Subject: Solar powered drone for our upper-air measurements

Hello,

We are an atmospheric research group and need a solar powered fixed-wing drone that stays up for several days in summer. Balloons drift off, and hired aircraft can't fly high enough. We build two a year for our own experiments and change things between flights, so batteries and electronics must be easy to reach.

It carries 1 kg of payload. The first is our dome camera, which looks straight down and has a round body 44 mm across. We also want live pictures of the wing. By day it should work at 18.5 km. Nights last 10 hours; it may sink then, but must stay above 7 km, clear of air traffic. The authority asks for a mode S transponder.

Expect -60 to 50 °C, and gusts in the climb that double the load on the wing. It leaves the ground from a cradle towed behind a car, which carries 65 kg, and lands on mown grass. The hangar door is 22 m wide. Our trailer is 6.5 m long inside, so nothing may be longer once the aircraft is taken apart. Our charger is made for lithium packs of 43.2 V nominal.

People work around it before launch. We must be able to test the controls while the drive can't start.

We can spend about EUR 90,000 on each aircraft, with its share of any tooling. With so few built, tooling has to stay small.

Please tell us openly where the design falls short.

Regards,
The upper-air group

---

**1. Let it sink at night**

I plan on 53 kg at take-off, or 520 N. At 18.5 km and 21 m/s I estimate 24 N of drag. Level flight there takes 24 × 21 = 504 W of thrust power, about 730 W at the shafts with propellers of 69% efficiency. Ten hours of that, with 70 W for heaters and avionics, is 8 kWh or 28 kg of packs. The aircraft would weigh 68 kg, too much for the cradle.

The brief allows it to sink. It glides for about 4.8 h to 8 km, then flies level on about 400 W for 5.2 h. With the 70 W that is 2.8 kWh. Three packs of 43.2 V and 28 Ah store 3.6 kWh and weigh 12.6 kg. They have 4 Ah cells; with 3.5 Ah cells they would store 3.2 kWh, which an aircraft of 58 kg uses up in one night. Their voltage suits the charger.

**2. A long wing that passes the door**

Induced drag is W²/(qπb²e). With q = 25 Pa and e = 0.9, a 19.5 m span gives 10 N. A 12 m wing of the same area gives 27 N, so total drag reaches 41 N against 38 N of thrust. A 22 m wing saves 2 N but can't pass the door. I take 19.5 m and a chord of 1,130 mm, about 21.7 m².

The wing carries 600 cells of 125 mm: 28 modules of 63 W and 8 of 42 W, or 2.1 kW in full sun. The first four rows each lie on a flat 129 mm wide, so the cells aren't bent round the wing's back.

**3. Tubes and film, not moulded shells**

Moulded carbon skins would need long moulds, which two aircraft a year can't pay for. I use bought carbon tubes, laser-cut ribs of 1.5 mm phenolic laminate every 420 mm, and 0.036 mm polyester film. Film on both faces weighs 43 m² × 50 g/m² = 2.2 kg; 0.15 mm sheet would weigh 9 kg. The sheet stays at the leading edge, where the shape must hold between ribs.

**4. Four wing panels on one spar line**

Half a wing is 9.75 m long and the trailer 6.5 m, so each half breaks at 5.14 m. The inner spar is a 90 × 1.0 mm tube and the outer an 80 × 0.6 mm tube. The centre joiner is also 80 mm outside, so one aluminium ring fits both joints. Each joint engages 350 mm with 0.2 mm of play on diameter.

The most stressed plain section is the inner spar just outside the joiner. With even lift and no relief from the wing's own weight, the moment at 1 g is 26.7 N/m × 9.35²/2 = 1,170 N m. The section modulus is π × 44.5² × 1.0 = 6,220 mm³, so stress is 188 MPa, or 376 MPa at 2 g. Buckling of the thin wall, and the joiner round its locking holes, need a load test.

**5. Keep the nose for batteries, probe and camera**

One nose propeller with the same disc area would be 1.7 m across and would take the place of the air-data probe. Two of 1.2 m go on the wing, 2.07 m from the middle. The packs sit foremost in the pod: 12.6 kg about 1.55 m ahead of the balance point offsets 3.3 kg at the tail.

Each propeller needs 2.5 N m at 2,200 rpm. A direct-drive outrunner gives 3 N m, with 5 at peak, so there is no gearbox to grease at -60 °C. Two 6900 bearings carry the shaft; the rear one takes 19 N of thrust on a solid shoulder.

Blades are printed in PA12 round a carbon tube, which needs no mould. I estimate a pull of 4.2 kN. Over the bored 30 mm shank (546 mm²) that is 7.7 MPa before the stress rise at its R4 corners. Two M5 bolts in sleeves hand it to aluminium yokes. A sample blade at 50 °C must hold twice that pull, 8.4 kN, before anyone stands near a running propeller.

**6. Land on the belly, with the tailplane up high**

Wheels would add drag for days to serve one landing. Skids under the nose and behind the pod take the grass. They stand out 45 and 40 mm; with 20 mm less, the camera's dome would be only 6 mm and the boom's end 2 mm above flat ground. The propeller axes then ride only about 195 mm up, so the controllers stop the blades level, counting from a Hall switch. A tailplane on the boom would have about 57 mm under it; on top of the fin it is clear of the grass.

**7. Four alike control drives**

The rudder needs most: 25 Pa × 0.415 m² × 0.335 m × a hinge coefficient of 0.3 = 1.0 N m. Each servo is rated at 2 N m and stalls at 5. Arm and horn are both 45 mm, so torque and angle pass over unchanged. Servos sit in the fixed structure, and no lead crosses a moving hinge.

**8. Let plastic shrink on carbon**

Polycarbonate shrinks 0.55% against carbon from 20 to -60 °C. Pod shells are therefore fast at one station and slide elsewhere. The tailplane's four bolts pass through disc springs, which take up the nylon's shrinking.

**Making**

- Laser-cut laminate: ribs, floor, tray and trusses. Changes need only a new cutting file.
- Laser-cut polyester: films; leading edges are then rolled warm.
- Sawn or laser-cut spruce: trailing edges and closing strips.
- Rolled polycarbonate: pod shells and hatch.
- Printed PA12: nose, fairings, hinges, blades.
- Cut or turned aluminium: joints and motor parts, where threads, heat or close fits matter.
- Vacuum-formed PETG: the wing tips, whose double curve does need a tool.
- Bought: carbon tubes, cells, packs, motors, servos, bearings, avionics.

**Leads**

Wing leads run behind the spar, through 26 mm holes and the truss openings in the ribs. Tail leads run inside the boom. Keyed plugs part them at the nacelles, at the wing breaks and in the boom.

**Assembly and service**

1. Bond frames and wing posts on the boom socket and longerons; fit floor, avionics, packs, shells and nose, and tape on the nose's lid.
2. Build fin and tailplane on the boom; plug it in and fit two M6 cross bolts.
3. Bolt the wing's centre section to the posts with four M6 bolts.
4. Slide on the panels, lock them and mate their plugs.
5. Clamp in the nacelles; tape on the wing's centre strip and fit its camera; check balance, control travel and thrust.

Six screws free the pod's hatch over two packs and the avionics. The front pack lifts out through the nose's lid, once its leads are freed under the hatch, at the power board and the master switch. Lid and centre strip are held by polyester tape with silicone adhesive, rated to -70 °C, which peels off and is renewed. Torn film is cut out and replaced.

**Check against the brief**

- 18.5 km by day: to be tested. Thrust exceeds drag by an estimated 14 N at 53 kg. At 58 kg drag is about 24 × 58/53 = 26 N, which leaves 12 N.
- Several days aloft, with 10 h nights above 7 km: to be tested. The sum ends at 8 km with about 0.8 kWh left at 53 kg, and 0.4 kWh at 58 kg. It can't hold 18.5 km in the dark. Whether a summer day's sun on 2.1 kW of cells both refills the packs and lifts it back to 18.5 km has still to be worked out.
- 1 kg payload: to be tested. The 44 mm seat is in a nose with a 1.6 mm nylon wall, which is cut open above for the front pack.
- 65 kg: to be tested by weighing. The planned 53 kg is missed: in laminate and nylon the pieces may come to about 58 kg without leads, which would cost height and endurance. At 58 kg the night takes about 460 W × 5.4 h + 0.7 kWh = 3.2 kWh, and the packs store 3 × 43.2 V × 28 Ah = 3.6 kWh. Lighter ribs and fairings must save what the leads weigh; how thin they can be and still stay stiff has to be worked out.
- Double wing load: to be tested at the weighed mass. At 58 kg the spar's stress is 376 × 58/53 = 411 MPa.
- -60 to 50 °C: to be tested. The servo regulators are rated only to -55 °C, so each has a 1 W heater on a thermostat, fed from the 70 W. The motors' bearings need a grease for -60 °C, which their order doesn't name yet. From 20 to 50 °C hatch and front shell grow 1.1 mm forward and 0.8 mm aft, where the nylon waist comes 1.1 mm to meet them. They have 1.2 mm of room ahead and 2.1 mm behind; 0.2 mm would close near 25 °C.
- Cradle start and grass landing: to be tested. The camera's dome is about 26 mm above the nose skid's lowest point. The boom's end rides about 22 mm above flat ground and has a skid of 12 mm. In a flare that skid touches first up to about 3° nose-up, and beyond that the tail cone's end does; I haven't worked out the blow on the boom. A skid under each wing tip touches at about 1.2° of bank, with the tip's edge still about 19 mm up. The radio's aerial under the left wing touches before it, at about 0.9°, so it is spring wire and gives way. Without lift the wing sags an estimated 0.3 m at its ends, so it comes to rest on both tip skids.
- 22 m door: met, 19.5 m.
- 6.5 m trailer: met. The longest piece, the boom with its tail, is 5.57 m. The elevator's lead has no plug at the fin's top, which slows taking the tailplane off. Nor have the leads at the wing's root: their inner ends come apart only at the boards and the radio.
- 43.2 V charger: met, with 12 cells in series × 3.6 V = 43.2 V. The charge socket has a 20 A fuse.
- Controls live, propellers dead: met. The arming plug cuts only the motors.
- Live pictures of ground and wing: to be tested for radio range. Two cameras feed the radio.
- Mode S transponder: met, fitted with its aerial.
- Access: met for packs, avionics and solar trackers, not yet for motor controllers, servos and wing plugs. Two packs and the avionics lie under the hatch, and the front pack under the nose's lid; without the lid the whole nose would have to come off, with its leads and air tubes. The motor controllers sit at the motor tubes' rear ends, since at the front they would be shut in behind the motors. Two screws free each one, but to draw out aft it needs 110 mm of slack in its leads, which the model doesn't have yet. The solar trackers lie under the wing's centre strip, which is taped, not glued, and peels up from the trailing edge. Servos, their regulators and the plugs at the wing breaks lie under polyester hatches that are still glued on; these must be taped too.
- EUR 90,000: not costed. Bought tubes, flat cutting and printing serve it, but prices for all pieces, with a share of the wing tips' tooling, must be added up before release.

The model below doesn't have the lighter ribs and fairings yet. I can't release it to you for flight before the blade and the wing have passed their load tests, and the weight is settled.

design.py (build123d, millimetres) builds the pieces and their assembly, and ends with product, the parts list, where each made piece names the folder of its shop programs. Its other words: bodies: what moves as one, the first standing still; joins: how the copies of a body hold; joints: a tree, each at 0 in the pose drawn; flexible: thin and springy; loops: pins that close a linkage; cables: drawn only; order: each copy with the way it comes from, and how far; show: about six seconds of the product at work; yearly: how many are made in a year; spec: the ratings, loads, sizes and flows of such a product; drives: what moves each axis; tools: tool points with their payload; balances: it walks, flies, swims or balances. Part 1 of 5:

FILE: design.py
"""Solar high-altitude drone: one straight wing, two tractor propellers, pod and boom, T-tail.

x runs aft from the tip of the probe, y toward the right wing, z up. Wing and tail pieces are drawn with
x along the chord and z along the span or hinge; pod and motor pieces round their own z.
"""

import functools
import math
from collections import defaultdict

from build123d import *
from build123d.topology.shape_core import SkipClean


# ---- Stock ----
LAMINATE = 1.5
FILM = 0.036  # polyester covering
NOSE_SHEET = 0.15
SHELL = 0.8
WALL = 1.6  # printed fairings
BOND = 0.1  # glue line round a tube
REBATE = NOSE_SHEET + 0.1  # ribs step in by this under a leading edge, so that the film laps over it
LAP = 20  # of the film on a leading edge
CREASE_R = 20  # where the film passes over a rib's corner
CAP_T, CAP_W, SEAM_W = 0.2, 8, 25  # carbon strip round each wing rib; the wide one lies where films and shells end
CLOSER_T, CLOSER_W, TAIL_CLOSER_W = 2, 18, 14  # closing strips ahead of the control surfaces
COLD_SHRINK = 0.0055  # of polycarbonate against carbon, from 20 to -60 C
EDGE_W, TAIL_EDGE_W, EDGE_T = 25, 15, 1.5  # trailing edge strips: width in wing and tail, and thickness at the very edge

# ---- Heights ----
PROP_Z = 572
AXIS_Z = PROP_Z - 60  # pod and boom
WING_Z = AXIS_Z + 100  # flat underside of the wing

# ---- Wing ----
SPAN, CHORD, WING_X = 19500, 1130, 2275
ROOT_Y, BAY = 100, 420
INNER_BAYS, OUTER_BAYS, AILERON_BAYS, SHELL_BAYS, FILM_BAYS = 12, 9, 5, 3, 6
BREAK_Y = ROOT_Y + INNER_BAYS * BAY
OUTER_Y = BREAK_Y + LAMINATE
TIP_Y = OUTER_Y + OUTER_BAYS * BAY + LAMINATE / 2
TIP_BAYS = OUTER_BAYS - AILERON_BAYS
NOSE_R, NOSE_LAND = 18, 72  # aerofoil: nose radius, and how far the leading edge shell reaches under the wing
NOSE_ARCS = [(125, NOSE_R), (29, 110), (24.5, 520)]  # turn and radius, from below round the nose
CELL, CELL_GAP, CELL_CORNER, CELL_T = 125, 2, 12, 0.45  # 125 mm pseudo-square cells as laminated
CELLS_ACROSS, FULL_ROWS, NARROW_ROWS = 3, 6, 4
FACET, FACET_TURN = 129, 4  # each of the first four rows of cells lies on a flat of its own
SPAR_AT = (350, 60)
INNER_SPAR_D, INNER_SPAR_WALL = 90, 1.0
SPAR_GRADE = "intermediate-modulus fibre, four fifths of it lengthwise, 140 GPa"  # of the main spars and their joiner
OUTER_SPAR_D, OUTER_SPAR_WALL = 80, 0.6
JOINER_WALL, ENGAGED, RING_L = 1.8, 350, 20
RING_D = INNER_SPAR_D - 2 * INNER_SPAR_WALL - 0.2
LOCK_IN = 30  # locking screws, from the ends of an inner spar
TUBE_D, TUBE_WALL = 20, 0.5  # rear spars and the spars of the control surfaces
PLUG_D, PLUG_IN = TUBE_D - 2 * TUBE_WALL - 0.2, 80  # rear spar joiners
CABLE_AT, CABLE_HOLE = (412, 90), 26
ARRAY_X, ARRAY_UP, LEAD_HOLE, LEAD_AT = 505, 76, 8, 25  # array leads: place in the truss, and their holes in the film each side of its middle
OUTER_FEED, JUMPER = 3 * BAY, (BAY + LEAD_AT, 7 * BAY - LEAD_AT)  # from an outer panel's first rib: its leads, and the ends of its jumper
TRUSS_CAP, TRUSS_BAR = 5.5, 4.5
PYLON_NOSE, PYLON_HOLES = (30, 70, 130), ((235, 62, 60), (510, 62, 64), (690, 46, 50), (765, 38, 40))  # a full web takes the motor's torque; x, height, diameter
TRUSS_FRONT, TRUSS_MIDDLE = (30, 70, 130, 185, 240, 292, 292), (432, 432, 530, 610, 690, 780, 780)  # nodes, below and above in turn
TRUSS_SERVO, TRUSS_TAIL = (432, 432, 530, 625, 725, 725), (852, 852, 920, 975, 1060)
BRACE_W, BRACE_H, BRACE_X, BRACE_UP = 20, 15, (415, 800), 40
RIBLET_T, RIBLET_RIM, RIBLET_END = 5, 10, SPAR_AT[0] - 20  # a nose rib in the middle of each bay
RELIEF = 2  # between two leading edge shells
PYLON_DECK, PYLON_DECK_UP, PYLON_WEBS, PYLON_WEB_H, PYLON_BAR = (130, 640), 2.5, (190, 575), 104, 10  # ties the pylon to the next rib
PLUG_WINDOW, PLUG_WINDOW_AT = (110, 130), (445, 125)  # a hand's way to the plug at a wing break; x, and y outward from the break
TIP_SPAN, TIP_WALL, SPIGOT = SPAN / 2 - TIP_Y, 0.3, 30
TIP_POINT = (900, 960, 1.5)  # the tip's last section: from, to, height
TIP_RIBS, TIP_SPAR_IN, SPAR_PROUD = (210, 420, 600), 150, 8  # from the tip's root; the tip spar's depth in the outer spar, and a spar's end past its last rib
TIP_SKID, TIP_SKID_FOOT = (790, 160, 25, 14), (120, 5, 7)  # under the last tip rib: middle, length, how far it stands out, width; length, height and width of its foot
TIP_TRUSS = ((90, 150, 210, 265, 325, 325), (375, 375, 480, 590, 700, 805, 805), TRUSS_TAIL)
TIP_SPAR_L, OUTER_REAR_L = TIP_SPAR_IN - SPIGOT + TIP_RIBS[1] + SPAR_PROUD, TIP_Y + TIP_RIBS[2] + SPAR_PROUD - BREAK_Y - LAMINATE / 2
STRIP_W, STRIP_T, STRIP_LIP = 216, 0.3, 60  # white strip over the centre bay
AERIAL_X, AERIAL_Y, AERIAL_D, AERIAL_DROP, AERIAL_R, AERIAL_TURN, AERIAL_TRAIL, AERIAL_BASE = 1101, 4905, 3, 45, 50, 80, 260, 12

# ---- Wing mount ----
SADDLE_Y, SADDLE_T = 43, 2
POST_X, POST_T, POST_BOLT_UP, POST_TOP, POST_WINDOW = (270, 706), 12, 15, 27, (48, 44)
SPAR_ROOT_Y = SADDLE_Y + SADDLE_T + 0.5
SEAT_W, SEAT_L, SEAT_GAP, SEAT_TOP = 60, 416, 5, WING_Z - AXIS_Z - 0.5
GROMMET_T, GROMMET_LIP = 1.4, 2  # in the saddles' cable holes
RISER_X, RISER_L, RISER_W = 110, 50, 36  # where the leads rise from the pod into the wing
TRACKER, TRACKER_X, TRACKER_PITCH, TRACKER_UP = (95, 58), 480, 99, 56

# ---- Control surfaces ----
AILERON_X, AILERON_GAP = 880, 15
AILERON_L = AILERON_BAYS * BAY - 2 * AILERON_GAP
AILERON_RANGE, RUDDER_RANGE, ELEVATOR_RANGE = 25, 25, 20
AILERON_SET = 20
AILERON_HINGES = (-984, -345, 345, 984)  # from its middle
SERVO_RIB = 2  # of the outer panel
LUG_L, FORK_L, COLLAR_W = 50, 22, 16  # hinge line to the fixed and to the moving spar
PIN_D, PIN_L, PIN_HEAD, PIN_GRIP, CLIP = 3, 19, (5, 1), 17, (2.3, 6, 0.6)  # headed pin, grooved for a DIN 6799 clip: groove, outside, thickness
LUG_BORE, FORK_BORE, DRILL_STOCK = 3.1, 3.05, 0.1  # as printed, and what the drill then takes
LUG_T, EAR_T, HINGE_PLAY, EYE_R, COLLAR_WALL = 6, 5, 0.3, 6, 2.5
SHROUD, WINDOW_W, WINDOW_X, LAND = 16, 62, 8, 26  # fixed skin to the hinge line; windows and lands of a round nose
SERVO_AHEAD, ARM_R, ARM_T, ARM_W = 105, 45, 3, 12  # arm, pushrod and horn are a parallelogram
SERVO_L, SERVO_W, SERVO_NOSE, SERVO_DOWN, SERVO_UP = 40.4, 20, 10.1, 26.7, 10  # standard servo case
SERVO_EARS, EAR_PITCH, SERVO_EAR_T = 54.5, (49.5, 10), 2.5
SERVO_MIDDLE = SERVO_NOSE - SERVO_L / 2
MOUNT_H, ARM_Z, SERVO_SEAT = 28, 13, (SERVO_EARS + 4, SERVO_W + 6)
SERVO_WINDOW, SERVO_WINDOW_AT, HATCH_LAP, ARM_SLOT = (70, 160), 88, 6, (62, 8)  # access to a servo, from its rib
HORN_Z = MOUNT_H + ARM_Z + ARM_T / 2  # from the rib's face
REGULATOR, REGULATOR_X, LEAD_SLOT = (12, 19, 36), -70, 4  # stands between a mount's cheeks; the servo's lead drops into an open slot
BALL_D, BALL_W, BALL_COLLAR, LINK_L, LINK_THREAD = 8, 6, 2, 21, 10  # M3 ball link
STUD_L = 80

# ---- Tail ----
FIN_HINGE, FIN_LEAN = (8464, 160), 8.2  # foot of the rudder's hinge line
FIN_NOSE, FIN_SWEEP = (8004, 65), 13.4  # foot of the leading edge
FIN_HALF, FIN_NOSE_R, FIN_SIDE_R = 25, 8, 320
FIN_BOTTOM, FIN_TOP = 54.5, 1420
FIN_RIBS, FIN_SERVO_RIB = (-5.5, 300, 600, 900, 1190), 2  # along the hinge line
FIN_POST_U, FIN_POST_D, FIN_POST_WALL, FIN_CABLE_U = -230, 40, 0.5, -178  # ahead of the hinge line
FIN_POST_V, FIN_SPAR_V = (-125, 1230), (-100, 1255)
FIN_CLOSER_END, FIN_SKIRT = 1262, (1.2, 6)  # the films' lands at the rear and under the cap
RUDDER_L, RUDDER_CHORDS, RUDDER_WEDGE, RUDDER_BAYS = 1236, (425, 246), 200, 4
RUDDER_HINGES = (60, 450, 800, 1130)
FOOT_X, FOOT_HALF = (8175, 8530, 8680), FIN_HALF - BOND  # fin foot and tail cone
TAILPLANE_SPAN, TAILPLANE_Z, ELEVATOR_X = 2930, 1455, 8610
STAB_CHORD, STAB_HALF, STAB_NOSE_R, STAB_SIDE_R = 220, 17, 6, 200
STAB_SPAR_X, STAB_SPAR_D, STAB_SPAR_WALL = -160, 25, 0.5
BLOCK_W, BLOCK_BOLTS, BLOCK_SPREAD, BLOCK_CABLE = 48, (-128, -76), 14, -102
BLOCK_POST, BLOCK_GRIP, DISC_SPRING, PAD = 18, 7.5, (12.5, 6.2, 0.7, 0.78), (88, 26)  # DIN 2093 A 12.5: outside, bore, thickness, height as fitted (1 free)
STAB_RIBS = (BLOCK_W / 2 + LAMINATE / 2, 310, 600, 890, 1180, TAILPLANE_SPAN / 2 - LAMINATE / 2)
ELEVATOR_CHORDS, ELEVATOR_WEDGE, ELEVATOR_BAYS = (285, 110), 75, 5
ELEVATOR_HINGES = (-1320, -450, 450, 1320)

# ---- Pod and boom ----
PROBE_D, PROBE_BORE, PROBE_X, PITOT_L, PITOT_STEP = 25, 23, (70, 420), 70, 36
AIR_TUBE_D, STATIC_AT = 4, 7  # pressure tubes, and where the static one leaves the probe
NOSE_X, NOSE_FULL = (340, 650, 960), 850  # the cone is printed in two lengths
NOSE_OPENING = (98, 248)  # over the front pack, under a taped lid
POD_R, WAIST_X, WAIST_SPIGOT, AFT_R, POD_END = 100, (1902, 2250), 12, 87.5, 3730
HATCH_HALF, SEAM = 55, 0.2  # degrees
WAIST_BONDED, SLIP = 30, 0.6  # shells and waist are each fast at one station, and slide elsewhere with this play
LONGERON_D, LONGERON_WALL, LONGERON_R, LONGERON_X = 10, 0.75, 79, (680, 3725)  # they run on into the nose
NOSE_FRAME_X, NOSE_FRAME_R, NOSE_PLAY = 688, 92, 0.25
FRAME_W, FRAME_X, FRAME_WINDOW = 16, (952, 968, 1232, 1496, 1760, 1892), (142, 104)
FRAME_WEB, FRAME_FLANGE = 4.5, 2.5
FIXED_FRAME, SLIDING_FRAMES, SHOULDER, SHELL_INSERT = 3, (1, 5), (4, 1), (3, 4, 6)  # hatch and front shell have slots at their ends, under shoulder screws
FRAME_R = POD_R - SHELL - 0.05
AFT_FRAME_X = (2500, 2860, 3290, 3715)
FLOOR_W, FLOOR_TOP, FLOOR_X = 88, -75, (684, 1898)
SOCKET_X, SOCKET_WALL = 2492, 0.8
SIDE_TRUSS_L, SIDE_TRUSS_BAR = 228, 9  # between upper and lower longerons
SHEAR_STRIP_X, SHEAR_STRIP = 2555, (16, 150)  # between each longeron and the socket
BOOM_D, BOOM_END_D, BOOM_WALL, BOOM_X = 130, 100, 0.6, (3330, 8660)
SOCKET_D = BOOM_D + 2 * BOND + 2 * SOCKET_WALL
BOOM_BOLTS, BULKHEAD_W, BOOM_CABLE_X, BOOM_PLUG_AT = (3420, 3640), 20, 8268, (-16, -30)
BOOM_PLUG_X = BOOM_BOLTS[0] - 5
COLLAR_END = 4050  # white fairing behind the pod
COLLAR_LIP, COLLAR_R = 18, AFT_R + SLIP + WALL  # the aft shells' ends slide under its lip
COLLAR_RING, COLLAR_VENT = 8, (3, 70)  # width of the ring over the front skid; diameter and height of the vent
SKIDS = ((3880, 220, 40), (4170, 240, 10), (8430, 160, 12))  # middle, length, how far it stands out
NOSE_SKID = (950, 200, 45)  # under the first frame; it stands 26 below the camera's dome
PUCK_X, PUCK, BLADE_AERIAL_X, BLADE_AERIAL, AERIAL_STEM = 610, (46, 14), 1550, (56, 6, 30), (8, 14)  # satellite and transponder aerials on the pod's back
HUMP = (140, 52, 44)  # half axes of the white fairing ahead of the wing's root
CAMERA_X, CAMERA_D, CAMERA_SEAT, CAMERA_DEPTH = 810, 44, 101.5, 17
PANEL_HOLE, PANEL = 16, {"Charge socket": (1796, -8), "Arming plug": (1830, -8), "Array isolator": (1864, -8), "Master switch": (1830, 188)}  # x, and degrees from the right side

# ---- Battery and electronics ----
PACK_COLUMNS, PACK_ROWS, PACK_PITCH, PACK_W = 12, 7, 19, 72  # 18650 cells, lying across
PACK_L, PACK_H = PACK_COLUMNS * PACK_PITCH, PACK_ROWS * PACK_PITCH + 6
JACKET, JACKET_END, LINER, STRAP_W, STRAP_AT = 10, 8, 6, 20, 70  # foam, taped over with foil
LANE, LANE_SLOT = 51, (62, 7)  # the leads run between the packs and the side trusses
BAY_LEADS = ((13, -1, 32, 7), (-13, -25, 12, 6))  # slots in the avionics bay's ends: y, height, length, width
BAY_X = [(a + b) / 2 for a, b in ((NOSE_FRAME_X, FRAME_X[0]), *zip(FRAME_X[1:4], FRAME_X[2:5]))]
PACK_X, TRAY_X = BAY_X[:3], BAY_X[3]  # the packs lie foremost, to balance the tail
PACK_UP = FLOOR_TOP + JACKET + PACK_H / 2
PACK_LEAD = (1, -5.5)
PCB, PCB_INSET, STANDOFF = 1.6, 4.5, 8
POWER_BOARD, POWER_X = (112, 84), 1826
FLIGHT_BOARD, FLIGHT_AT = (90, 64), 60
BRANCHES, BRANCH_X = {"right motor": 24.5, "left motor": 14, "right array": 3.5, "left array": -7}, (8, 25.5, 43)  # rows of fuse, loop to the panel, and socket
POWER_PLUGS = {"pack 1": (-45, 25), "pack 2": (-45, 13), "pack 3": (-45, 1), "link": (-49, -20), "charge": (BRANCH_X[1], 35),
               **{f"{name} loop": (BRANCH_X[1], y) for name, y in BRANCHES.items()}, **{name: (BRANCH_X[2], y) for name, y in BRANCHES.items()},
               "right throttle": (50.5, -18), "left throttle": (50.5, -27.5), "right aileron": (4, -35), "left aileron": (16, -35), "rudder": (28, -35), "elevator": (40, -35)}
FLIGHT_PLUGS = {"link": (39, 0), "Radio": (-39, -17), "Satellite receiver": (-39, -5.5), "Air data unit": (-39, 5.5), "Transponder": (-39, 17),
                "Nose camera": (-22, -26.5), "Wing camera": (22, -26.5)}
TRACKER_PLUGS = {"array": (0, 21), "bus in": (-34, 0), "bus out": (34, 0)}
TRAY, DAMPER, DAMPER_AT = (240, 96), 15, (112, 34)
AVIONICS = {"Radio": ((70, 44, 18), (-26, -24)), "Transponder": ((64, 44, 18), (-26, 24)),
            "Satellite receiver": ((40, 40, 14), (-84, -22)), "Air data unit": ((36, 28, 14), (-84, 14))}  # size, place on the tray

# ---- Propeller drives; z runs forward from the motor plate ----
PROP_Y, PROP_X, PROP_R, PROP_SET, PROP_PITCH = 2070, 2030, 600, 18, 900
BLADE = [(93, 95, 21), (150, 145, 20), (215, 162, 19.5), (300, 152, 18.5), (400, 118, 12.5), (500, 70, 7), (565, 34, 3.2), (PROP_R, 10, 1.6)]  # radius, chord, thickness
BLADE_AXIS, BLADE_CAMBER, BLADE_WALL, BLADE_HOLLOW, BLADE_ROOM = 0.5, 0.03, 1.6, 6, (0.04, 0.8)
BLADE_SPAR_D, BLADE_SPAR_WALL, BLADE_SPAR_R, BLADE_BONDED = 14, 2, 300, 30  # it seats on its bore's end, and is bonded only there, so that the nylon can shrink
ROOT_W, ROOT_T, ROOT_R, ROOT_BOLTS, SLEEVE_D = 56, 20, (46, 76), (17, 60), 10  # a blade's flat root sets its pitch; two bolts take its 4.2 kN to the yokes
SHANK_D, SHANK_FILLET, SHANK_END, SOLID_R, POWDER_HOLES = (30, 16), 4, 160, 110, (24, 6)  # the shank's axis runs through the blade's centre of mass
YOKE_T, YOKE_R, YOKE_BOLT_HOLE = 3, 73, 5.1
INDEX_R, INDEX_ANGLE, INDEX_MAGNET, INDEX_SENSOR = 65, 315, (6, 3), (8, -10, 46)  # a magnet under each blade passes a Hall switch, from which the controller finds level
INLET_D, INLET_PCD, SPINNER_SLOT = 20, 48, SHANK_D[0] + 2  # cooling air enters the spinner's nose
BLADE_LIE = Rot(36, 40, 77)  # a blade lies corner to corner in the printer
SPINNER_R, SPINNER_Z, COWL_Z, COWL_END_R = 90, (8, 215), (6, -165), 40
SPINNER_RING_R, SPINNER_RING_Z = 68, 87  # a ring frame ahead of the slots keeps the skirt's halves from spreading at speed
MOTOR_TUBE_D, MOTOR_TUBE_WALL, MOTOR_TUBE_END = 70, 0.8, 2935
CLAMP_X, CLAMP_T, CLAMP_WALL, CLAMP_SLIT, TANG_W, TANG_BOLTS = (160, 600), 12, 4, 2, 19, (14, 36)
CLAMP_EARS, CLAMP_BOLT = (10, 6), 45  # ears of saddle and cap
TANG_TOP = WING_Z - PROP_Z + TANG_BOLTS[1] + 8
PLATE_R, PLATE_T, COWL_SCREW_R = 86, 2.5, 78
FLANGE_D, FLANGE_T, FLANGE_PCD, FLANGE_BORE, FLANGE_SPIGOT = 114, 5, 104, 65, 24
MOTOR_PCD, PILOT_D, PILOT_L, LEAD_R = 40, 28, 2, 29  # motor face: four M4 on a 40 circle
TUBE_AIR = (28.5, 7, 26)  # slots that lead air past the controller: radius, width, half angle
BASE_D, BASE_T, SHOULDER_D, COLUMN_D, COLUMN_Z = 48, 8, 34, 30, 43
STATOR_D, STACK, STACK_Z, WINDING, TEETH, AIR_GAP, MAGNET_RING_D = 81, 20, 16, 5, 36, 0.6, 88
BEARING_D, SHAFT_D, BEARING_W, INNER_RING_D, WAVE = 22, 10, 6, 13.8, 1.2  # ISO 15 size 6900
BALL_CIRCLE, BEARING_BALL, SEAT_FIT = 15.6, 3.2, 0.03  # play of both seats: the rear ring is bonded, the front one slides
BELL_D, BELL_Z, BELL_FACE, VENT_D, VENT_PCD = 92, (14, 45, 53), 3, 16, 67  # rim, floor, hub face
HUB_D, HUB_H, HUB_BOLT_AT, BLADE_Z, HEAD_D, HEAD_H = 48, ROOT_T, 13, BELL_Z[2] + YOKE_T + ROOT_T / 2, 14, 6
HUB_SPIGOT, SPINNER_THREAD = 12, 8  # centres the front yoke and the spinner
SPINNER_SEAT = BLADE_Z + HUB_H / 2 + HUB_SPIGOT
SHAFT_END, SHAFT_THREAD, RING_T = -12, 8.5, 2
CONTROLLER, CONTROLLER_Z, CONTROLLER_SCREWS = (22, 56, 90), -780, (-30, 30)  # at the motor tube's rear end; it passes the tube cap's bore
PLATE_X = PROP_X + BLADE_Z
TUBE_Z = -PLATE_T - FLANGE_T
TAPPING_PILOT = 2.3  # for 2.9 mm thread-forming screws in nylon
PYLON_BAY = (PROP_Y - ROOT_Y) // BAY
PYLON_GAP = ROOT_Y + (PYLON_BAY + 1) * BAY - PROP_Y - TANG_W / 2 - 1.5 * LAMINATE
LEAD_PLUG_D, WING_PLUG_D, SOCKET_BACK, SOCKET_NECK, PLUG_L = 16, CABLE_HOLE - 2 * BOND, 8, 10, 34  # keyed round connectors at nacelles, boom and wing breaks

ON_END = (Align.CENTER, Align.CENTER, Align.MIN)
HANGING = (Align.CENTER, Align.CENTER, Align.MAX)


# ---- Outlines. A profile is (start, heading, moves) and runs clockwise; a move is (straight, turn, radius) ----

def sin(degrees):
    return math.sin(math.radians(degrees))


def cos(degrees):
    return math.cos(math.radians(degrees))


def tan(degrees):
    return math.tan(math.radians(degrees))


def atan(rise, run):
    return math.degrees(math.atan2(rise, run))


def polar(radius, degrees):
    return Vector(radius * cos(degrees), radius * sin(degrees))


def shifted(profile, out):
    """The same profile, further out."""
    start, heading, moves = profile
    return Vector(start) + polar(out, heading + 90), heading, [(s, turn, r + out) for s, turn, r in moves]


def course(profile):
    """A profile's lines and arcs."""
    at, heading, edges = Vector(profile[0]), profile[1], []
    for straight, turn, radius in profile[2]:
        if straight:
            edges.append(Edge.make_line(at, at := at + polar(straight, heading)))
        if turn:
            centre = at + polar(radius, heading - 90)
            edges.append(Edge.make_three_point_arc(at, centre + polar(radius, heading + 90 - turn / 2), at := centre + polar(radius, heading + 90 - turn)))
            heading -= turn
    return edges


def end_of(profile):
    return course(profile)[-1] @ 1, profile[1] - sum(move[1] for move in profile[2])


def closed(edges, *corners):
    """The face inside these edges, closed by lines through the corners."""
    points = [edges[-1] @ 1, *map(Vector, corners), edges[0] @ 0]
    face = Face(Wire([*edges, *(Edge.make_line(a, b) for a, b in zip(points, points[1:]))]))
    return face if face.normal_at().Z > 0 else -face


def band(profile, thickness):
    """Section of a sheet that lies outside a profile."""
    inner, outer = course(profile), course(shifted(profile, thickness))
    return Face(Wire([*inner, *outer, Edge.make_line(inner[0] @ 0, outer[0] @ 0), Edge.make_line(inner[-1] @ 1, outer[-1] @ 1)]))


def polygon(*corners):
    return closed([Edge.make_line(Vector(corners[0]), Vector(corners[1]))], *corners[2:])


def window(corners, inset):
    """A triangle shrunk by inset all round, with rounded corners."""
    a, b, c = map(Vector, corners)
    sides = (b - c).length, (c - a).length, (a - b).length
    centre = (a * sides[0] + b * sides[1] + c * sides[2]) / sum(sides)
    shrink = 1 - inset * sum(sides) / (b - a).cross(c - a).length
    face = polygon(*(centre + (p - centre) * shrink for p in (a, b, c)))
    return face.fillet_2d(2, face.vertices())


def rebate(nose):
    """What a rib gives up to the leading edge shell."""
    return band(shifted(nose, -REBATE), 2 * REBATE)


def shell_profile(nose):
    """Inside of the leading edge shell that lies in that rebate."""
    start, heading, moves = shifted(nose, -NOSE_SHEET - 0.04)
    (first, *bend), (last, *rest) = moves[0], moves[-1]
    return start + polar(0.5, heading), heading, [(first - 0.5, *bend), *moves[1:-1], (last - 0.5, *rest)]


def round_nose(radius, half_angle):
    """Nose of a control surface, about its hinge line."""
    land = LAND - radius * sin(half_angle)
    return polar(radius, half_angle - 90) + polar(land, half_angle), 180 + half_angle, [(land, 180 + 2 * half_angle, radius), (land, 0, 0)]


def slim_nose(half, nose_r, side_r):
    """Leading edge of fin and stabiliser, its point at the origin."""
    turn = math.degrees(math.acos((side_r - half) / math.hypot(side_r - nose_r, 1))) - atan(1, side_r - nose_r)
    depth = (side_r - nose_r) * sin(turn) + nose_r + cos(turn)
    return Vector(depth + LAP, -half), 180, [(LAP, turn, side_r), (1, 180 - 2 * turn, nose_r), (1, turn, side_r), (LAP, 0, 0)]


def hoop(radius, start, sweep):
    return polar(radius, start), start - 90, [(0, sweep, radius)]


def seen_from(frame, *points):
    """Points (x, z) as the frame sees them."""
    return [(p.X, p.Z) for p in (Plane(frame).to_local_coords(Vector(x, 0, z)) for x, z in points)]


def corners_of(size, inset=PCB_INSET):
    return [(i * (size[0] / 2 - inset), j * (size[1] / 2 - inset)) for i in (-1, 1) for j in (-1, 1)]


# The aerofoil: a nose of three arcs, four flats for the cells, and a straight run to the trailing edge
WING_NOSE = (Vector(NOSE_R + NOSE_LAND, 0), 180, [(NOSE_LAND, *NOSE_ARCS[0]), (1, *NOSE_ARCS[1]), (1, *NOSE_ARCS[2]), (LAP, 0, 0)])
BACK_START = end_of((*WING_NOSE[:2], WING_NOSE[2][:-1]))
FACETS = [(LAP + FACET, FACET_TURN, CREASE_R), (FACET, FACET_TURN, CREASE_R), (FACET, FACET_TURN, CREASE_R)]
KNEE, KNEE_HEADING = end_of((*BACK_START, [*FACETS, (FACET, 0, 0)]))
TAIL_SLOPE = atan(KNEE.Y - EDGE_T, CHORD - KNEE.X)
FACETS.append((FACET, TAIL_SLOPE + KNEE_HEADING, CREASE_R))
RUN_START = end_of((*BACK_START, FACETS))[0]


def back_to(x):
    """The wing's back, from the leading edge shell to x."""
    return *BACK_START, [*FACETS, ((x - RUN_START.X) / cos(TAIL_SLOPE), 0, 0)]


def section_to(x):
    return *WING_NOSE[:2], WING_NOSE[2][:-1] + back_to(x)[2]


OUTLINE = [p for edge in course(section_to(CHORD))[1:] for p in edge.positions([k / 24 for k in range(1, 25)]) if p.Y >= NOSE_R or p.X > NOSE_R]


def top_at(x):
    a, b = next((a, b) for a, b in zip(OUTLINE, OUTLINE[1:]) if b.X >= x - 1e-6)
    return a.Y + (b.Y - a.Y) * (x - a.X) / (b.X - a.X)


FLATS = course(shifted(back_to(CHORD), FILM))[::2]
CELL_ROWS = [*((flat @ 1 - flat % 0 * FACET / 2, flat % 0) for flat in FLATS[:4]), *((FLATS[4] @ 0 + FLATS[4] % 0 * (k + 0.5) * FACET, FLATS[4] % 0) for k in range(2))]  # middle, slope
BUS_AT = CELL_ROWS[1][0]  # the bus ribbons run along the second row
AILERON_HALF = TAIL_SLOPE / 2
AILERON_PITCH = (AILERON_L - LAMINATE) / AILERON_BAYS
AILERON_R = top_at(AILERON_X) / (1 + 1 / cos(TAIL_SLOPE))
AILERON_FACE = (AILERON_R * cos(AILERON_HALF) - EDGE_T / 2) / sin(AILERON_HALF)  # from the nose's tangent to the trailing edge
AILERON_NOSE = round_nose(AILERON_R, AILERON_HALF)
AILERON_CHORD = AILERON_R * sin(AILERON_HALF) + AILERON_FACE * cos(AILERON_HALF)
REAR_AT = Vector(AILERON_X - LUG_L, AILERON_R)
CAP_END, SHROUD_X = CHORD - EDGE_W, AILERON_X - SHROUD
SHORT_CAP_END = SHROUD_X - CLOSER_W - 1
CLOSERS = (Pos(SHROUD_X, CLOSER_T / 2), Pos(SHROUD_X, top_at(SHROUD_X)) * Rot(0, 0, -TAIL_SLOPE) * Pos(0, -CLOSER_T / 2))  # rear edges, below and above
BRACE_SLANT = atan(BRACE_X[1] - BRACE_X[0], BAY - LAMINATE)
BRACE_L = (BAY - LAMINATE) / cos(BRACE_SLANT)
STRIP_PROFILE = shifted((Vector(STRIP_LIP, 0), 180, [(STRIP_LIP - NOSE_R, *NOSE_ARCS[0]), *section_to(CHORD)[2][1:]]), 0.15)
FIN_PROFILE, STAB_PROFILE = slim_nose(FIN_HALF, FIN_NOSE_R, FIN_SIDE_R), slim_nose(STAB_HALF, STAB_NOSE_R, STAB_SIDE_R)
RUDDER_NOSE, ELEVATOR_NOSE = round_nose(FIN_HALF, 0), round_nose(STAB_HALF, 0)
HINGE_FRAME = Pos(FIN_HINGE[0], 0, FIN_HINGE[1]) * Rot(0, FIN_LEAN, 0)  # both from the boom's axis
FIN_NOSE_FRAME = Pos(FIN_NOSE[0], 0, FIN_NOSE[1]) * Rot(0, FIN_SWEEP, 0)
HATCH_PROFILE = hoop(POD_R - SHELL, 90 + HATCH_HALF, 2 * HATCH_HALF)
FRONT_SHELL_PROFILE = hoop(POD_R - SHELL, 90 - HATCH_HALF - SEAM, 360 - 2 * (HATCH_HALF + SEAM))
AFT_SEAM = atan(BOND, AFT_R)
UPPER_SHELL_PROFILE = hoop(AFT_R - SHELL, 180 - AFT_SEAM / 2, 180 - AFT_SEAM)
LOWER_SHELL_PROFILE = hoop(AFT_R - SHELL, -AFT_SEAM / 2, 180 - AFT_SEAM)
LINER_PROFILE = hoop(FRAME_R - BOND - LINER, 90 - HATCH_HALF - SEAM, 360 - 2 * (HATCH_HALF + SEAM))
HATCH_LINER_PROFILE = hoop(FRAME_R - BOND - LINER, 90 + HATCH_HALF, 2 * HATCH_HALF)
JACKET_PROFILE = (Vector(0.25, PACK_H / 2), 0, [(PACK_W / 2 - JACKET - 0.25, 90, JACKET), (PACK_H - 2 * JACKET, 90, JACKET), (PACK_W - 2 * JACKET, 90, JACKET),
                                              (PACK_H - 2 * JACKET, 90, JACKET), (PACK_W / 2 - JACKET - 0.25, 0, 0)])
LONGERON_AT = [polar(LONGERON_R, a) for a in (45, 135, 225, 315)]


class Surface:
    """A tapered control surface: parallel faces, then a wedge of even width along the trailing edge."""

    def __init__(self, half, chords, length, wedge, bays, first_rib):
        self.half, self.chords, self.length, self.wedge = half, chords, length, wedge
        self.sweep, self.slope = atan(chords[0] - chords[1], length), atan(half - EDGE_T / 2, wedge)
        self.edge = Pos(chords[0], 0, 0) * Rot(0, -self.sweep, 0)  # z along the trailing edge
        self.pitch = (length - LAMINATE / 2 - first_rib) / bays
        self.ribs = [first_rib + k * self.pitch for k in range(bays + 1)]
        self.edge_section = wedge_section(self.slope, TAIL_EDGE_W)

    def profile(self, side):
        corner = CREASE_R * tan(self.slope / 2)
        flat, slant = self.chords[0] - self.wedge - corner, self.wedge / cos(self.slope) - corner
        if side > 0:
            return Vector(-self.chords[0], self.half), 0, [(flat, self.slope, CREASE_R), (slant, 0, 0)]
        return Vector(0, -EDGE_T / 2), 180 + self.slope, [(slant, self.slope, CREASE_R), (flat, 0, 0)]


def wedge_section(slope, width=EDGE_W):
    front = EDGE_T / 2 + width * tan(slope)
    return [(-width, -front), (0, -EDGE_T / 2), (0, EDGE_T / 2), (-width, front)]


RUDDER = Surface(FIN_HALF, RUDDER_CHORDS, RUDDER_L, RUDDER_WEDGE, RUDDER_BAYS, LAMINATE / 2)
ELEVATOR = Surface(STAB_HALF, ELEVATOR_CHORDS, TAILPLANE_SPAN / 2, ELEVATOR_WEDGE, ELEVATOR_BAYS, 0)
EDGE_SECTION = [(-EDGE_W, 0), (0, 0), (0, top_at(CHORD)), (-EDGE_W, top_at(CHORD - EDGE_W))]
SEAT_SECTION = [(SEAT_W / 2, SEAT_TOP), (-SEAT_W / 2, SEAT_TOP), *((x, math.sqrt((AFT_R + 0.05) ** 2 - x * x)) for x in (SEAT_W * (k / 16 - 0.5) for k in range(17)))]


def boom_r(x):
    return (BOOM_D - (BOOM_D - BOOM_END_D) * max(x - POD_END, 0) / (BOOM_X[1] - POD_END)) / 2


def nose_r(x):
    return (POD_R - SHELL + NOSE_PLAY + WALL) * math.sqrt(1 - (max(NOSE_FULL - x, 0) / (NOSE_FULL - NOSE_X[0])) ** 2)


def fin_nose_u(v):
    """The fin's leading edge, from the hinge line."""
    (u, at), = seen_from(HINGE_FRAME, FIN_NOSE)
    return u + (v - at) * tan(FIN_SWEEP - FIN_LEAN)


# ---- Shapes that many pieces share ----

def plate(sketch, thickness):
    with BuildPart() as part:
        extrude(sketch, amount=thickness / 2, both=True)
    return part.part


def rolled(profile, thickness, length):
    with BuildPart() as part:
        extrude(band(profile, thickness), amount=length / 2, dir=(0, 0, 1), both=True)
    return part.part


def tube(d, wall, length, holes=()):
    """Holes: (z, diameter, angle round the axis), each through one wall."""
    with BuildPart() as part:
        Cylinder(d / 2, length, align=ON_END)
        Cylinder(d / 2 - wall, length, align=ON_END, mode=Mode.SUBTRACT)
        for z, hole, angle in holes:
            with Locations(Plane((0, 0, z), z_dir=polar(1, angle))):
                Cylinder(hole / 2, d, align=ON_END, mode=Mode.SUBTRACT)
    return part.part


def turned(outline):
    """A piece turned from (radius, z) corners."""
    with BuildPart() as part:
        with BuildSketch(Plane.XZ):
            add(polygon(*outline))
        revolve(axis=Axis.Z)
    return part.part


def fairing(rows, wall=WALL):
    """A thin shell of revolution through (radius, z) rows."""
    with BuildPart() as part:
        with BuildSketch(Plane.XZ):
            with BuildLine():
                outer, inner = Spline(*rows), Spline(*[(r - wall, z) for r, z in rows])
                Line(outer @ 0, inner @ 0)
                Line(outer @ 1, inner @ 1)
            make_face()
        revolve(axis=Axis.Z)
    return part.part


def board(size):
    with BuildPart() as part:
        with BuildSketch():
            RectangleRounded(*size, 3)
            with Locations(*corners_of(size)):
                Circle(1.6, mode=Mode.SUBTRACT)
        extrude(amount=PCB)
    return part.part


def servo_openings(hinge_x, rib, way=1):
    """Openings in a fixed film: the window under a servo's hatch, and the slot for the horn."""
    with BuildSketch() as openings:
        with Locations((hinge_x - SERVO_AHEAD, rib + way * SERVO_WINDOW_AT)):
            RectangleRounded(*SERVO_WINDOW, 8)
        with Locations((hinge_x - 2, rib + way * (LAMINATE / 2 + HORN_Z))):
            SlotOverall(*ARM_SLOT)
    return openings.sketch


# ---- Wing ----

def truss(*node_rows, top=top_at):
    edge = TRUSS_CAP - TRUSS_BAR / 2
    rows = [[(x, top(x) - edge if k % 2 else edge) for k, x in enumerate(row)] for row in node_rows]
    return [window(row[k:k + 3], TRUSS_BAR / 2) for row in rows for k in range(len(row) - 2)]


def cross_braced(length, height, bar, bays=1):
    with BuildSketch() as panel:
        Rectangle(length, height)
        pitch = (length - bar) / bays
        a, b, c, d = corners_of((pitch + bar, height), bar / 2)
        with GridLocations(pitch, 0, bays, 1):
            add([window((*side, (0, 0)), bar / 2) for side in ((a, b), (b, d), (d, c), (c, a))], mode=Mode.SUBTRACT)
    return plate(panel.sketch, LAMINATE)


def rib_outline(end, inset=0):
    """The aerofoil as far as end, stepped in under the leading edge shell."""
    start, heading, (first, *bends, last) = WING_NOSE
    lap = 10 * inset  # a cap laps over itself at the step
    nose = start + Vector(lap, 0), heading, [(first[0] + lap, *first[1:]), *bends, (last[0] + lap, 0, 0)]
    with BuildSketch() as outline:
        add(closed(course(shifted(section_to(end), -inset)), (end, inset)))
        add(band(shifted(nose, -inset - REBATE), 2 * REBATE), mode=Mode.SUBTRACT)
    return outline.sketch


def cap_section(end):
    with BuildSketch() as cap:
        add(rib_outline(end))
        add(rib_outline(CHORD, CAP_T), mode=Mode.SUBTRACT)
    return cap.sketch


def make_rib_cap(width, end):
    return plate(cap_section(end), width)


def wing_rib(spar_d, end, node_rows, pylon=False):
    with BuildSketch() as rib:
        add(rib_outline(end))
        add(truss(*node_rows), mode=Mode.SUBTRACT)
        if pylon:
            for *at, d in PYLON_HOLES:
                with Locations(tuple(at)):
                    Circle(d / 2, mode=Mode.SUBTRACT)
            with Locations(*[(x, up) for x in CLAMP_X for up in TANG_BOLTS]):
                Circle(2.25, mode=Mode.SUBTRACT)
        else:
            add(cap_section(CAP_END), mode=Mode.SUBTRACT)
        for at, d in ((SPAR_AT, spar_d + 2 * BOND), (REAR_AT, TUBE_D + 2 * BOND), (CABLE_AT, CABLE_HOLE)):
            with Locations(at):
                Circle(d / 2, mode=Mode.SUBTRACT)
    return rib.sketch


def make_inner_rib():
    return plate(wing_rib(INNER_SPAR_D, CHORD, (TRUSS_FRONT, TRUSS_MIDDLE, TRUSS_TAIL)), LAMINATE)


def make_pylon_rib():
    return plate(wing_rib(INNER_SPAR_D, CHORD - EDGE_W, (PYLON_NOSE, TRUSS_TAIL), pylon=True), LAMINATE)


def make_outer_rib():
    return plate(wing_rib(OUTER_SPAR_D, CHORD, (TRUSS_FRONT, TRUSS_MIDDLE, TRUSS_TAIL)), LAMINATE)


def make_short_rib():
    with BuildSketch() as rib:
        add(wing_rib(OUTER_SPAR_D, SHROUD_X - 6, (TRUSS_FRONT, TRUSS_SERVO)))
        with Locations((AILERON_X, AILERON_R)):
            Circle(AILERON_R + 3, mode=Mode.SUBTRACT)
        with Locations(*CLOSERS):
            Rectangle(2 * CLOSER_W, CLOSER_T, mode=Mode.SUBTRACT)
    return plate(rib.sketch, LAMINATE)


def make_riblet(spar_d):
    start, heading, moves = WING_NOSE
    with BuildSketch() as riblet:
        for inset, end, mode in ((REBATE, RIBLET_END, Mode.ADD), (RIBLET_RIM, SPAR_AT[0] - INNER_SPAR_D / 2 - RIBLET_RIM, Mode.SUBTRACT)):
            edges = course(shifted((start, heading, [*moves[:-1], (end - BACK_START[0].X, 0, 0)]), -inset))
            add(closed(edges, ((edges[-1] @ 1).X, inset)), mode=mode)
        with Locations((RIBLET_END / 2, RIBLET_RIM / 2)):
            Rectangle(RIBLET_RIM, top_at(RIBLET_END / 2) - RIBLET_RIM, align=(Align.CENTER, Align.MIN))
        with Locations(SPAR_AT):
            Circle(spar_d / 2 + BOND, mode=Mode.SUBTRACT)
    return plate(riblet.sketch, RIBLET_T)


def closing_strip(width, start, end, horn=None):
    """x from its rear edge, y along the hinge line."""
    with BuildSketch() as strip:
        add(polygon((-width, start), (0, start), (0, end), (-width, end)))
        if horn is not None:
            with Locations((0, horn)):
                SlotOverall(1.2 * width, ARM_SLOT[1], mode=Mode.SUBTRACT)
    return plate(strip.sketch, CLOSER_T)


def make_wing_closing_strip():
    half = (AILERON_BAYS * BAY - LAMINATE) / 2 - BOND
    return closing_strip(CLOSER_W, -half, half, AILERON_HORN)


def make_pylon_deck():
    return cross_braced(PYLON_DECK[1] - PYLON_DECK[0], PYLON_GAP - 2 * BOND, PYLON_BAR, 3)


def make_pylon_web():
    return cross_braced(PYLON_GAP - 2 * BOND, PYLON_WEB_H, PYLON_BAR)


def make_inner_spar():
    length = BREAK_Y + LAMINATE / 2 - SPAR_ROOT_Y
    return tube(INNER_SPAR_D, INNER_SPAR_WALL, length, [(LOCK_IN, 4.5, 90), (length - LOCK_IN, 4.5, 270)])


def make_outer_spar():
    return tube(OUTER_SPAR_D, OUTER_SPAR_WALL, ENGAGED + TIP_Y + SPIGOT - BREAK_Y, [(ENGAGED + LAMINATE / 2 - LOCK_IN, 6, 270)])


def make_centre_joiner():
    half = SPAR_ROOT_Y + ENGAGED
    return tube(OUTER_SPAR_D, JOINER_WALL, 2 * half, [(half + s * (SPAR_ROOT_Y + LOCK_IN), 6, 90) for s in (-1, 1)])


def spar_ring_outline():
    bore, r, z = OUTER_SPAR_D / 2 + BOND, RING_D / 2, RING_L / 2
    return [(bore + 0.5, -z), (r - 1, -z), (r, 1 - z), (r, z - 1), (r - 1, z), (bore + 0.5, z), (bore, z - 0.5), (bore, 0.5 - z)]


def make_spar_ring():
    with BuildPart() as ring:
        add(turned(spar_ring_outline()))
        with Locations(Plane((0, 0, 0), z_dir=(0, 1, 0))):
            Cylinder(2, RING_D, align=ON_END, mode=Mode.SUBTRACT)  # M4 for the locking screw
    return ring.part


def make_inner_rear_spar():
    return tube(TUBE_D, TUBE_WALL, BREAK_Y + LAMINATE / 2 - SPAR_ROOT_Y)


def make_outer_rear_spar():
    return tube(TUBE_D, TUBE_WALL, OUTER_REAR_L)


def make_tip_spar():
    return tube(TUBE_D, TUBE_WALL, TIP_SPAR_L)


def make_tip_spar_disc():
    with BuildSketch() as disc:
        Circle(OUTER_SPAR_D / 2 - OUTER_SPAR_WALL - BOND)
        Circle(TUBE_D / 2 + BOND, mode=Mode.SUBTRACT)
        with PolarLocations(25, 6):
            Circle(8, mode=Mode.SUBTRACT)
    return plate(disc.sketch, LAMINATE)


def make_rear_joiner():
    return tube(PLUG_D, 1.4, 2 * (SPAR_ROOT_Y + PLUG_IN))


def make_brace():
    skew = BRACE_W / 2 * tan(BRACE_SLANT)
    with BuildPart() as brace:
        with BuildSketch(Plane.XZ):
            add(polygon(*[(i * BRACE_W / 2, j * BRACE_L / 2 + i * skew) for i, j in ((-1, -1), (1, -1), (1, 1), (-1, 1))]))
        extrude(amount=BRACE_H / 2, both=True)
    return brace.part


def make_leading_edge():
    return rolled(shell_profile(WING_NOSE), NOSE_SHEET, SHELL_BAYS * BAY - RELIEF)


def make_trailing_edge():
    return plate(polygon(*EDGE_SECTION), BAY - LAMINATE)


def lower_film(bays, end):
    """x along the chord, y outward from the first rib."""
    return polygon((NOSE_R + NOSE_LAND - LAP, 0), (end, 0), (end, bays * BAY), (NOSE_R + NOSE_LAND - LAP, bays * BAY))


def make_root_lower_film():
    with BuildSketch() as film:
        add(lower_film(FILM_BAYS, CHORD))
        with Locations(*[(x, PROP_Y - ROOT_Y) for x in CLAMP_X]):
            RectangleRounded(CLAMP_T + 3, TANG_W + 12, 1, mode=Mode.SUBTRACT)
        with Locations((CABLE_AT[0], PROP_Y - ROOT_Y)):
            SlotOverall(2 * LEAD_PLUG_D, TANG_W, mode=Mode.SUBTRACT)  # the nacelle's plug is drawn out here on its slack
    return plate(film.sketch, FILM)


def make_middle_lower_film():
    with BuildSketch() as film:
        add(lower_film(FILM_BAYS, CHORD))
        with Locations((SPAR_AT[0], FILM_BAYS * BAY + LAMINATE / 2 - LOCK_IN)):
            Circle(5, mode=Mode.SUBTRACT)  # for the locking screw
        with Locations((AERIAL_X, AERIAL_Y - ROOT_Y - FILM_BAYS * BAY)):
            Circle(2, mode=Mode.SUBTRACT)
    return plate(film.sketch, FILM)


def make_plug_hatch():
    with BuildSketch() as hatch:
        RectangleRounded(*(size + 2 * HATCH_LAP for size in PLUG_WINDOW), 30)
    return plate(hatch.sketch, NOSE_SHEET)


def make_socket(d):
    """A keyed round socket; its neck stands on the flange at z = 0."""
    r = d / 2
    return turned([(0, -SOCKET_BACK), (r, -SOCKET_BACK), (r, -2), (r + 2, -2), (r + 2, 0), (r, 0), (r, LAMINATE), (r - 1, LAMINATE), (r - 1, SOCKET_NECK), (r - 2.5, SOCKET_NECK), (r - 2.5, 0), (0, 0)])


def make_plug(d):
    """Its latching plug, in the socket's coordinates."""
    r = d / 2
    return turned([(0, 0), (r - 3, 0), (r - 2.55, 0.5), (r - 2.55, SOCKET_NECK), (r, SOCKET_NECK), (r, PLUG_L - 0.5), (r - 0.5, PLUG_L), (0, PLUG_L)])


def make_servo_lower_film():
    with BuildSketch() as film:
        add(lower_film(AILERON_BAYS, SHROUD_X))
        add(servo_openings(AILERON_X, SERVO_RIB * BAY, -1), mode=Mode.SUBTRACT)
        with Locations(PLUG_WINDOW_AT):
            RectangleRounded(*PLUG_WINDOW, 30, mode=Mode.SUBTRACT)
    return plate(film.sketch, FILM)


def make_outer_lower_film():
    return plate(lower_film(TIP_BAYS, CHORD), FILM)


def upper_film(bays, end, leads):
    """Leads: where they come up to the bus ribbons, along the span from the film's middle."""
    with BuildPart() as film:
        add(rolled(back_to(end), FILM, bays * BAY))
        with Locations(*[Plane(BUS_AT + Vector(0, 0, z), z_dir=CELL_ROWS[1][1].rotate(Axis.Z, 90)) for z in leads]):
            Cylinder(LEAD_HOLE / 2, 2, mode=Mode.SUBTRACT)
    return film.part


def make_inner_upper_film():
    return upper_film(FILM_BAYS, CHORD, (-LEAD_AT, LEAD_AT))


def make_short_upper_film():
    return upper_film(AILERON_BAYS, SHROUD_X, [s * (y - AILERON_BAYS * BAY / 2) for s in (-1, 1) for y in (OUTER_FEED - LEAD_AT, OUTER_FEED + LEAD_AT, JUMPER[0])])


def make_outer_upper_film(side):
    return upper_film(TIP_BAYS, CHORD, [side * ((AILERON_BAYS + TIP_BAYS / 2) * BAY - JUMPER[1])])


def solar_module(rows):
    """Cells in rows along the span, on the flats of the wing's back; tabs join the rows, and bus ribbons run on to the next module."""
    columns = [(k - (CELLS_ACROSS - 1) / 2) * (CELL + CELL_GAP) for k in range(CELLS_ACROSS)]
    first, last = CELL_ROWS[0][0].X, CELL_ROWS[rows - 1][0].X
    with BuildSketch(Plane.XZ) as pattern:
        for middle, slope in CELL_ROWS[:rows]:
            with Locations(*[(middle.X, z) for z in columns]):
                Rectangle(CELL * slope.X, CELL)
        chamfer(pattern.vertices(), CELL_CORNER)
        with Locations(*[((first + last) / 2, z) for z in columns]):
            Rectangle(last - first, 12)
        with Locations((BUS_AT.X, 0)):
            Rectangle(20, BAY)
    with BuildPart() as module:
        add(rolled(shifted(back_to(CHORD), FILM), CELL_T, 2 * BAY))
        extrude(pattern.sketch, amount=200, both=True, mode=Mode.INTERSECT)
    return module.part


def make_solar_module():
    return solar_module(FULL_ROWS)


def make_narrow_solar_module():
    return solar_module(NARROW_ROWS)


def tip_sections(side=1):
    """The tip's back: the aerofoil shrinks along a raked quarter ellipse. x along the chord, y along the span, z up."""
    stations = (3, 10, 24, 48, 85, 140, 215, 310, 410, 540, 670, 800, 950, CHORD)
    shape = [(-0.8, 0), (0, NOSE_R - 4), *((x, top_at(x)) for x in stations)]
    height, sections = max(z for _, z in shape), []
    for k in range(13):
        reach = sin(k * 7.5) ** 1.15
        left = cos(k * 7.5) ** 1.1 if k < 12 else 0
        front, rear = TIP_POINT[0] * (1 - left), CHORD - (CHORD - TIP_POINT[1]) * (1 - left) ** 4
        tall = (TIP_POINT[2] + (height - TIP_POINT[2]) * left ** 1.5) / height
        sections.append([Vector(front + x * (rear - front) / CHORD, side * TIP_SPAN * reach, z * tall * (x < CHORD)) for x, z in shape])
    return sections


@functools.cache
def tip_form(side=1):
    """The solid that a tip's shell is formed over."""
    spacing = [math.sqrt((b - a).length) for a, b in zip(tip_sections()[0], tip_sections()[0][1:])]
    knots = [sum(spacing[:k]) for k in range(len(spacing) + 1)]
    return Solid.make_loft([Wire([Edge.make_spline(row, parameters=knots), Edge.make_line(row[-1], row[0])]) for row in tip_sections(side)])


def tip_faces(side=1):
    """Its back, its underside and its root."""
    under, back = sorted(tip_form(side).faces().sort_by(SortBy.AREA)[-2:], key=lambda face: face.center().Z)
    return back, under, tip_form(side).faces().sort_by(Axis.Y)[0 if side > 0 else -1]


def make_right_wing_tip():
    with BuildPart() as tip:
        thicken(tip_faces()[0], amount=TIP_WALL)
    return tip.part


def make_left_wing_tip():
    with BuildPart() as tip:
        add(make_right_wing_tip())
        mirror(about=Plane.XZ, mode=Mode.REPLACE)
    return tip.part


def make_tip_film():
    with BuildSketch() as film:
        under = Face(tip_faces()[1].outer_wire())
        add(under if under.normal_at().Z > 0 else -under)
        add(polygon((NOSE_R + NOSE_LAND, -LAP), (CAP_END, -LAP), (CAP_END, LAP), (NOSE_R + NOSE_LAND, LAP)))  # laps on the wing's film
        with Locations((TIP_SKID[0], TIP_RIBS[-1])):
            Rectangle(TIP_SKID_FOOT[0] + 1, TIP_SKID_FOOT[2] + 1, mode=Mode.SUBTRACT)  # for the skid's foot
    return plate(film.sketch, FILM)

def tip_rib(section, node_rows, spars):
    back = max(section.edges(), key=lambda edge: edge.length)
    front, rear = section.bounding_box().min.X, section.bounding_box().max.X
    points = sorted((p.X + 0.1 * (p.X < front + NOSE_R), p.Z - 0.15) for p in back.positions([k / 240 for k in range(1, 240)]) if p.X < rear - EDGE_W)
    with BuildSketch() as rib:
        add(closed([Edge.make_spline([Vector(p) for p in points[2:]])], (points[-1][0], 0), (points[2][0], 0)))
        add(truss(*([x for x in row if x > front + NOSE_R] for row in node_rows), top=lambda x: min(points, key=lambda p: abs(p[0] - x))[1]), mode=Mode.SUBTRACT)
        for at, d in spars:
            with Locations(at):
                Circle(d / 2 + BOND, mode=Mode.SUBTRACT)
    return plate(rib.sketch, LAMINATE)


def make_tip_skid():
    """x from its middle, y up from the film; its foot passes the film and straddles the last rib."""
    _, length, proud, width = TIP_SKID
    with BuildPart() as strip:
        with BuildSketch():
            Ellipse(length / 2, proud)
            Rectangle(2 * length, 2 * proud, align=(Align.CENTER, Align.MIN), mode=Mode.SUBTRACT)
        extrude(amount=width / 2, both=True)
        Box(*TIP_SKID_FOOT, align=(Align.CENTER, Align.MIN, Align.CENTER))
        Box(length, 2 * TIP_SKID_FOOT[1], LAMINATE + 2 * BOND, align=(Align.CENTER, Align.MIN, Align.CENTER), mode=Mode.SUBTRACT)
    return strip.part


def make_tip_rib():
    return tip_rib(tip_faces()[2], (TRUSS_FRONT, TRUSS_MIDDLE, TRUSS_TAIL), ((SPAR_AT, OUTER_SPAR_D), (REAR_AT, TUBE_D)))


def make_raked_rib(k):
    section = tip_form().split(Plane.XZ.offset(-TIP_RIBS[k] - LAMINATE / 2), Keep.TOP).faces().filter_by(Plane.XZ).sort_by(Axis.Y)[-1]
    return tip_rib(section, TIP_TRUSS, [(at, TUBE_D) for at in (REAR_AT, SPAR_AT)[:1 + (k < 2)]])


def make_aerial():
    with BuildPart() as aerial:
        with BuildLine(Plane.XZ):
            drop = Line((0, 0), (0, -AERIAL_DROP))
            bend = JernArc(drop @ 1, drop % 1, AERIAL_R, AERIAL_TURN)
            Line(bend @ 1, bend @ 1 + bend % 1 * AERIAL_TRAIL)
        with BuildSketch():
            Circle(AERIAL_D / 2)
        sweep()
    return aerial.part


def make_aerial_base():
    with BuildPart() as base:
        Cone(5, 11, AERIAL_BASE, align=HANGING)
        Cylinder(18, 1, align=HANGING)  # its foot reaches under the trailing edge strip
        with Locations((0, 0, -2)):
            Cylinder(AERIAL_D / 2 + BOND, AERIAL_BASE, align=HANGING, mode=Mode.SUBTRACT)
        Hole(1.3)
    return base.part


# ---- Centre bay ----

def tracker_places():
    return [(TRACKER_X + k * TRACKER_PITCH, TRACKER_UP) for k in range(3)]


def make_wing_saddle():
    with BuildSketch() as saddle:
        add(polygon((POST_X[0] - 18, 2), (REAR_AT.X + 18, 2), (REAR_AT.X + 18, 50), (730, 84), (440, 98), (415, 113), (315, 113), (POST_X[0] - 18, 30)))
        fillet(saddle.vertices(), 8)
        for at, d in ((SPAR_AT, OUTER_SPAR_D + 2 * BOND), (REAR_AT, PLUG_D + 2 * BOND), (CABLE_AT, CABLE_HOLE)):
            with Locations(at):
                Circle(d / 2, mode=Mode.SUBTRACT)
        with Locations(*[(x, POST_BOLT_UP) for x in POST_X]):
            Circle(3.3, mode=Mode.SUBTRACT)
        with Locations(*tracker_places()):
            RectangleRounded(TRACKER[0] - 22, TRACKER[1] - 4, 10, mode=Mode.SUBTRACT)
            with Locations(*corners_of(TRACKER)):
                Circle(1.7, mode=Mode.SUBTRACT)
        add(window(((735, 10), (815, 10), (735, 76)), 2), mode=Mode.SUBTRACT)
    return plate(saddle.sketch, SADDLE_T)


def make_saddle_grommet():
    r = CABLE_HOLE / 2
    return turned([(r - GROMMET_T, -SADDLE_T), (r - 0.05, -SADDLE_T), (r - 0.05, 0), (r + GROMMET_LIP, 0), (r + GROMMET_LIP, 1), (r - GROMMET_T, 1)])


def make_wing_post():
    top = WING_Z - AXIS_Z + POST_TOP
    with BuildPart() as post:
        with BuildSketch() as outline:
            Circle(SOCKET_D / 2 + 7.5)
            Rectangle(2 * SADDLE_Y, top, align=(Align.CENTER, Align.MIN))
            fillet(outline.vertices(), 6)
            Circle(SOCKET_D / 2 + BOND, mode=Mode.SUBTRACT)
            with Locations((0, top - 30)):
                RectangleRounded(*POST_WINDOW, 6, mode=Mode.SUBTRACT)
        extrude(amount=POST_T / 2, both=True)
        for s in (-1, 1):
            with Locations(Plane((s * SADDLE_Y, top - POST_TOP + POST_BOLT_UP, 0), z_dir=(s, 0, 0))):
                Cylinder(3, SADDLE_Y, align=HANGING, mode=Mode.SUBTRACT)  # M6
    return post.part


def make_centre_strip():
    with BuildPart() as strip:
        add(rolled(STRIP_PROFILE, STRIP_T, STRIP_W))
        with Locations(Plane((SPAR_AT[0] - 30, SPAR_AT[1], 0), z_dir=(0, 1, 0))):
            Cylinder(4, 100, align=ON_END, mode=Mode.SUBTRACT)  # for the camera's lead
    return strip.part


def make_centre_floor():
    with BuildSketch() as floor:
        with Locations((STRIP_LIP + 1, 0)):
            Rectangle(CHORD - STRIP_LIP - 1, STRIP_W, align=(Align.MIN, Align.CENTER))
        with Locations(*[(x, 0) for x in POST_X]):
            Rectangle(POST_T + 2 * SEAT_GAP, 2 * SADDLE_Y + 1, mode=Mode.SUBTRACT)
        with Locations((RISER_X, 0)):
            RectangleRounded(RISER_L, RISER_W, 8, mode=Mode.SUBTRACT)
    return plate(floor.sketch, STRIP_T)


def make_wing_seat():
    return plate(polygon(*SEAT_SECTION), SEAT_L)


def make_root_fairing():
    """x from the wing's leading edge, z from the pod's axis."""
    front, rear = WAIST_X[1] + 2 - WING_X, POST_X[0] - POST_T / 2 - 1
    with BuildPart() as root:
        for inset, mode in ((0, Mode.ADD), (2 * WALL, Mode.SUBTRACT)):
            with BuildSketch():
                with Locations((front + 70, 0)):
                    Ellipse(70 - inset, SEAT_W / 2 - inset)
                    Rectangle(rear - front - 70 - inset, SEAT_W - 2 * inset, align=(Align.MIN, Align.CENTER))
            extrude(amount=SEAT_TOP - inset, mode=mode)
        with Locations(*[(RISER_X + k * (RISER_L / 2 + 10), 0, 0) for k in (-1, 1, 2.6)]):
            Box(2 * WALL, SEAT_W - WALL, SEAT_TOP, align=ON_END)
        Cylinder(AFT_R + BOND, 2 * CHORD, rotation=(0, 90, 0), mode=Mode.SUBTRACT)
        with BuildSketch():
            with Locations((RISER_X, 0)):
                RectangleRounded(RISER_L, RISER_W, 8)
        extrude(amount=2 * AFT_R, mode=Mode.SUBTRACT)
    return root.part
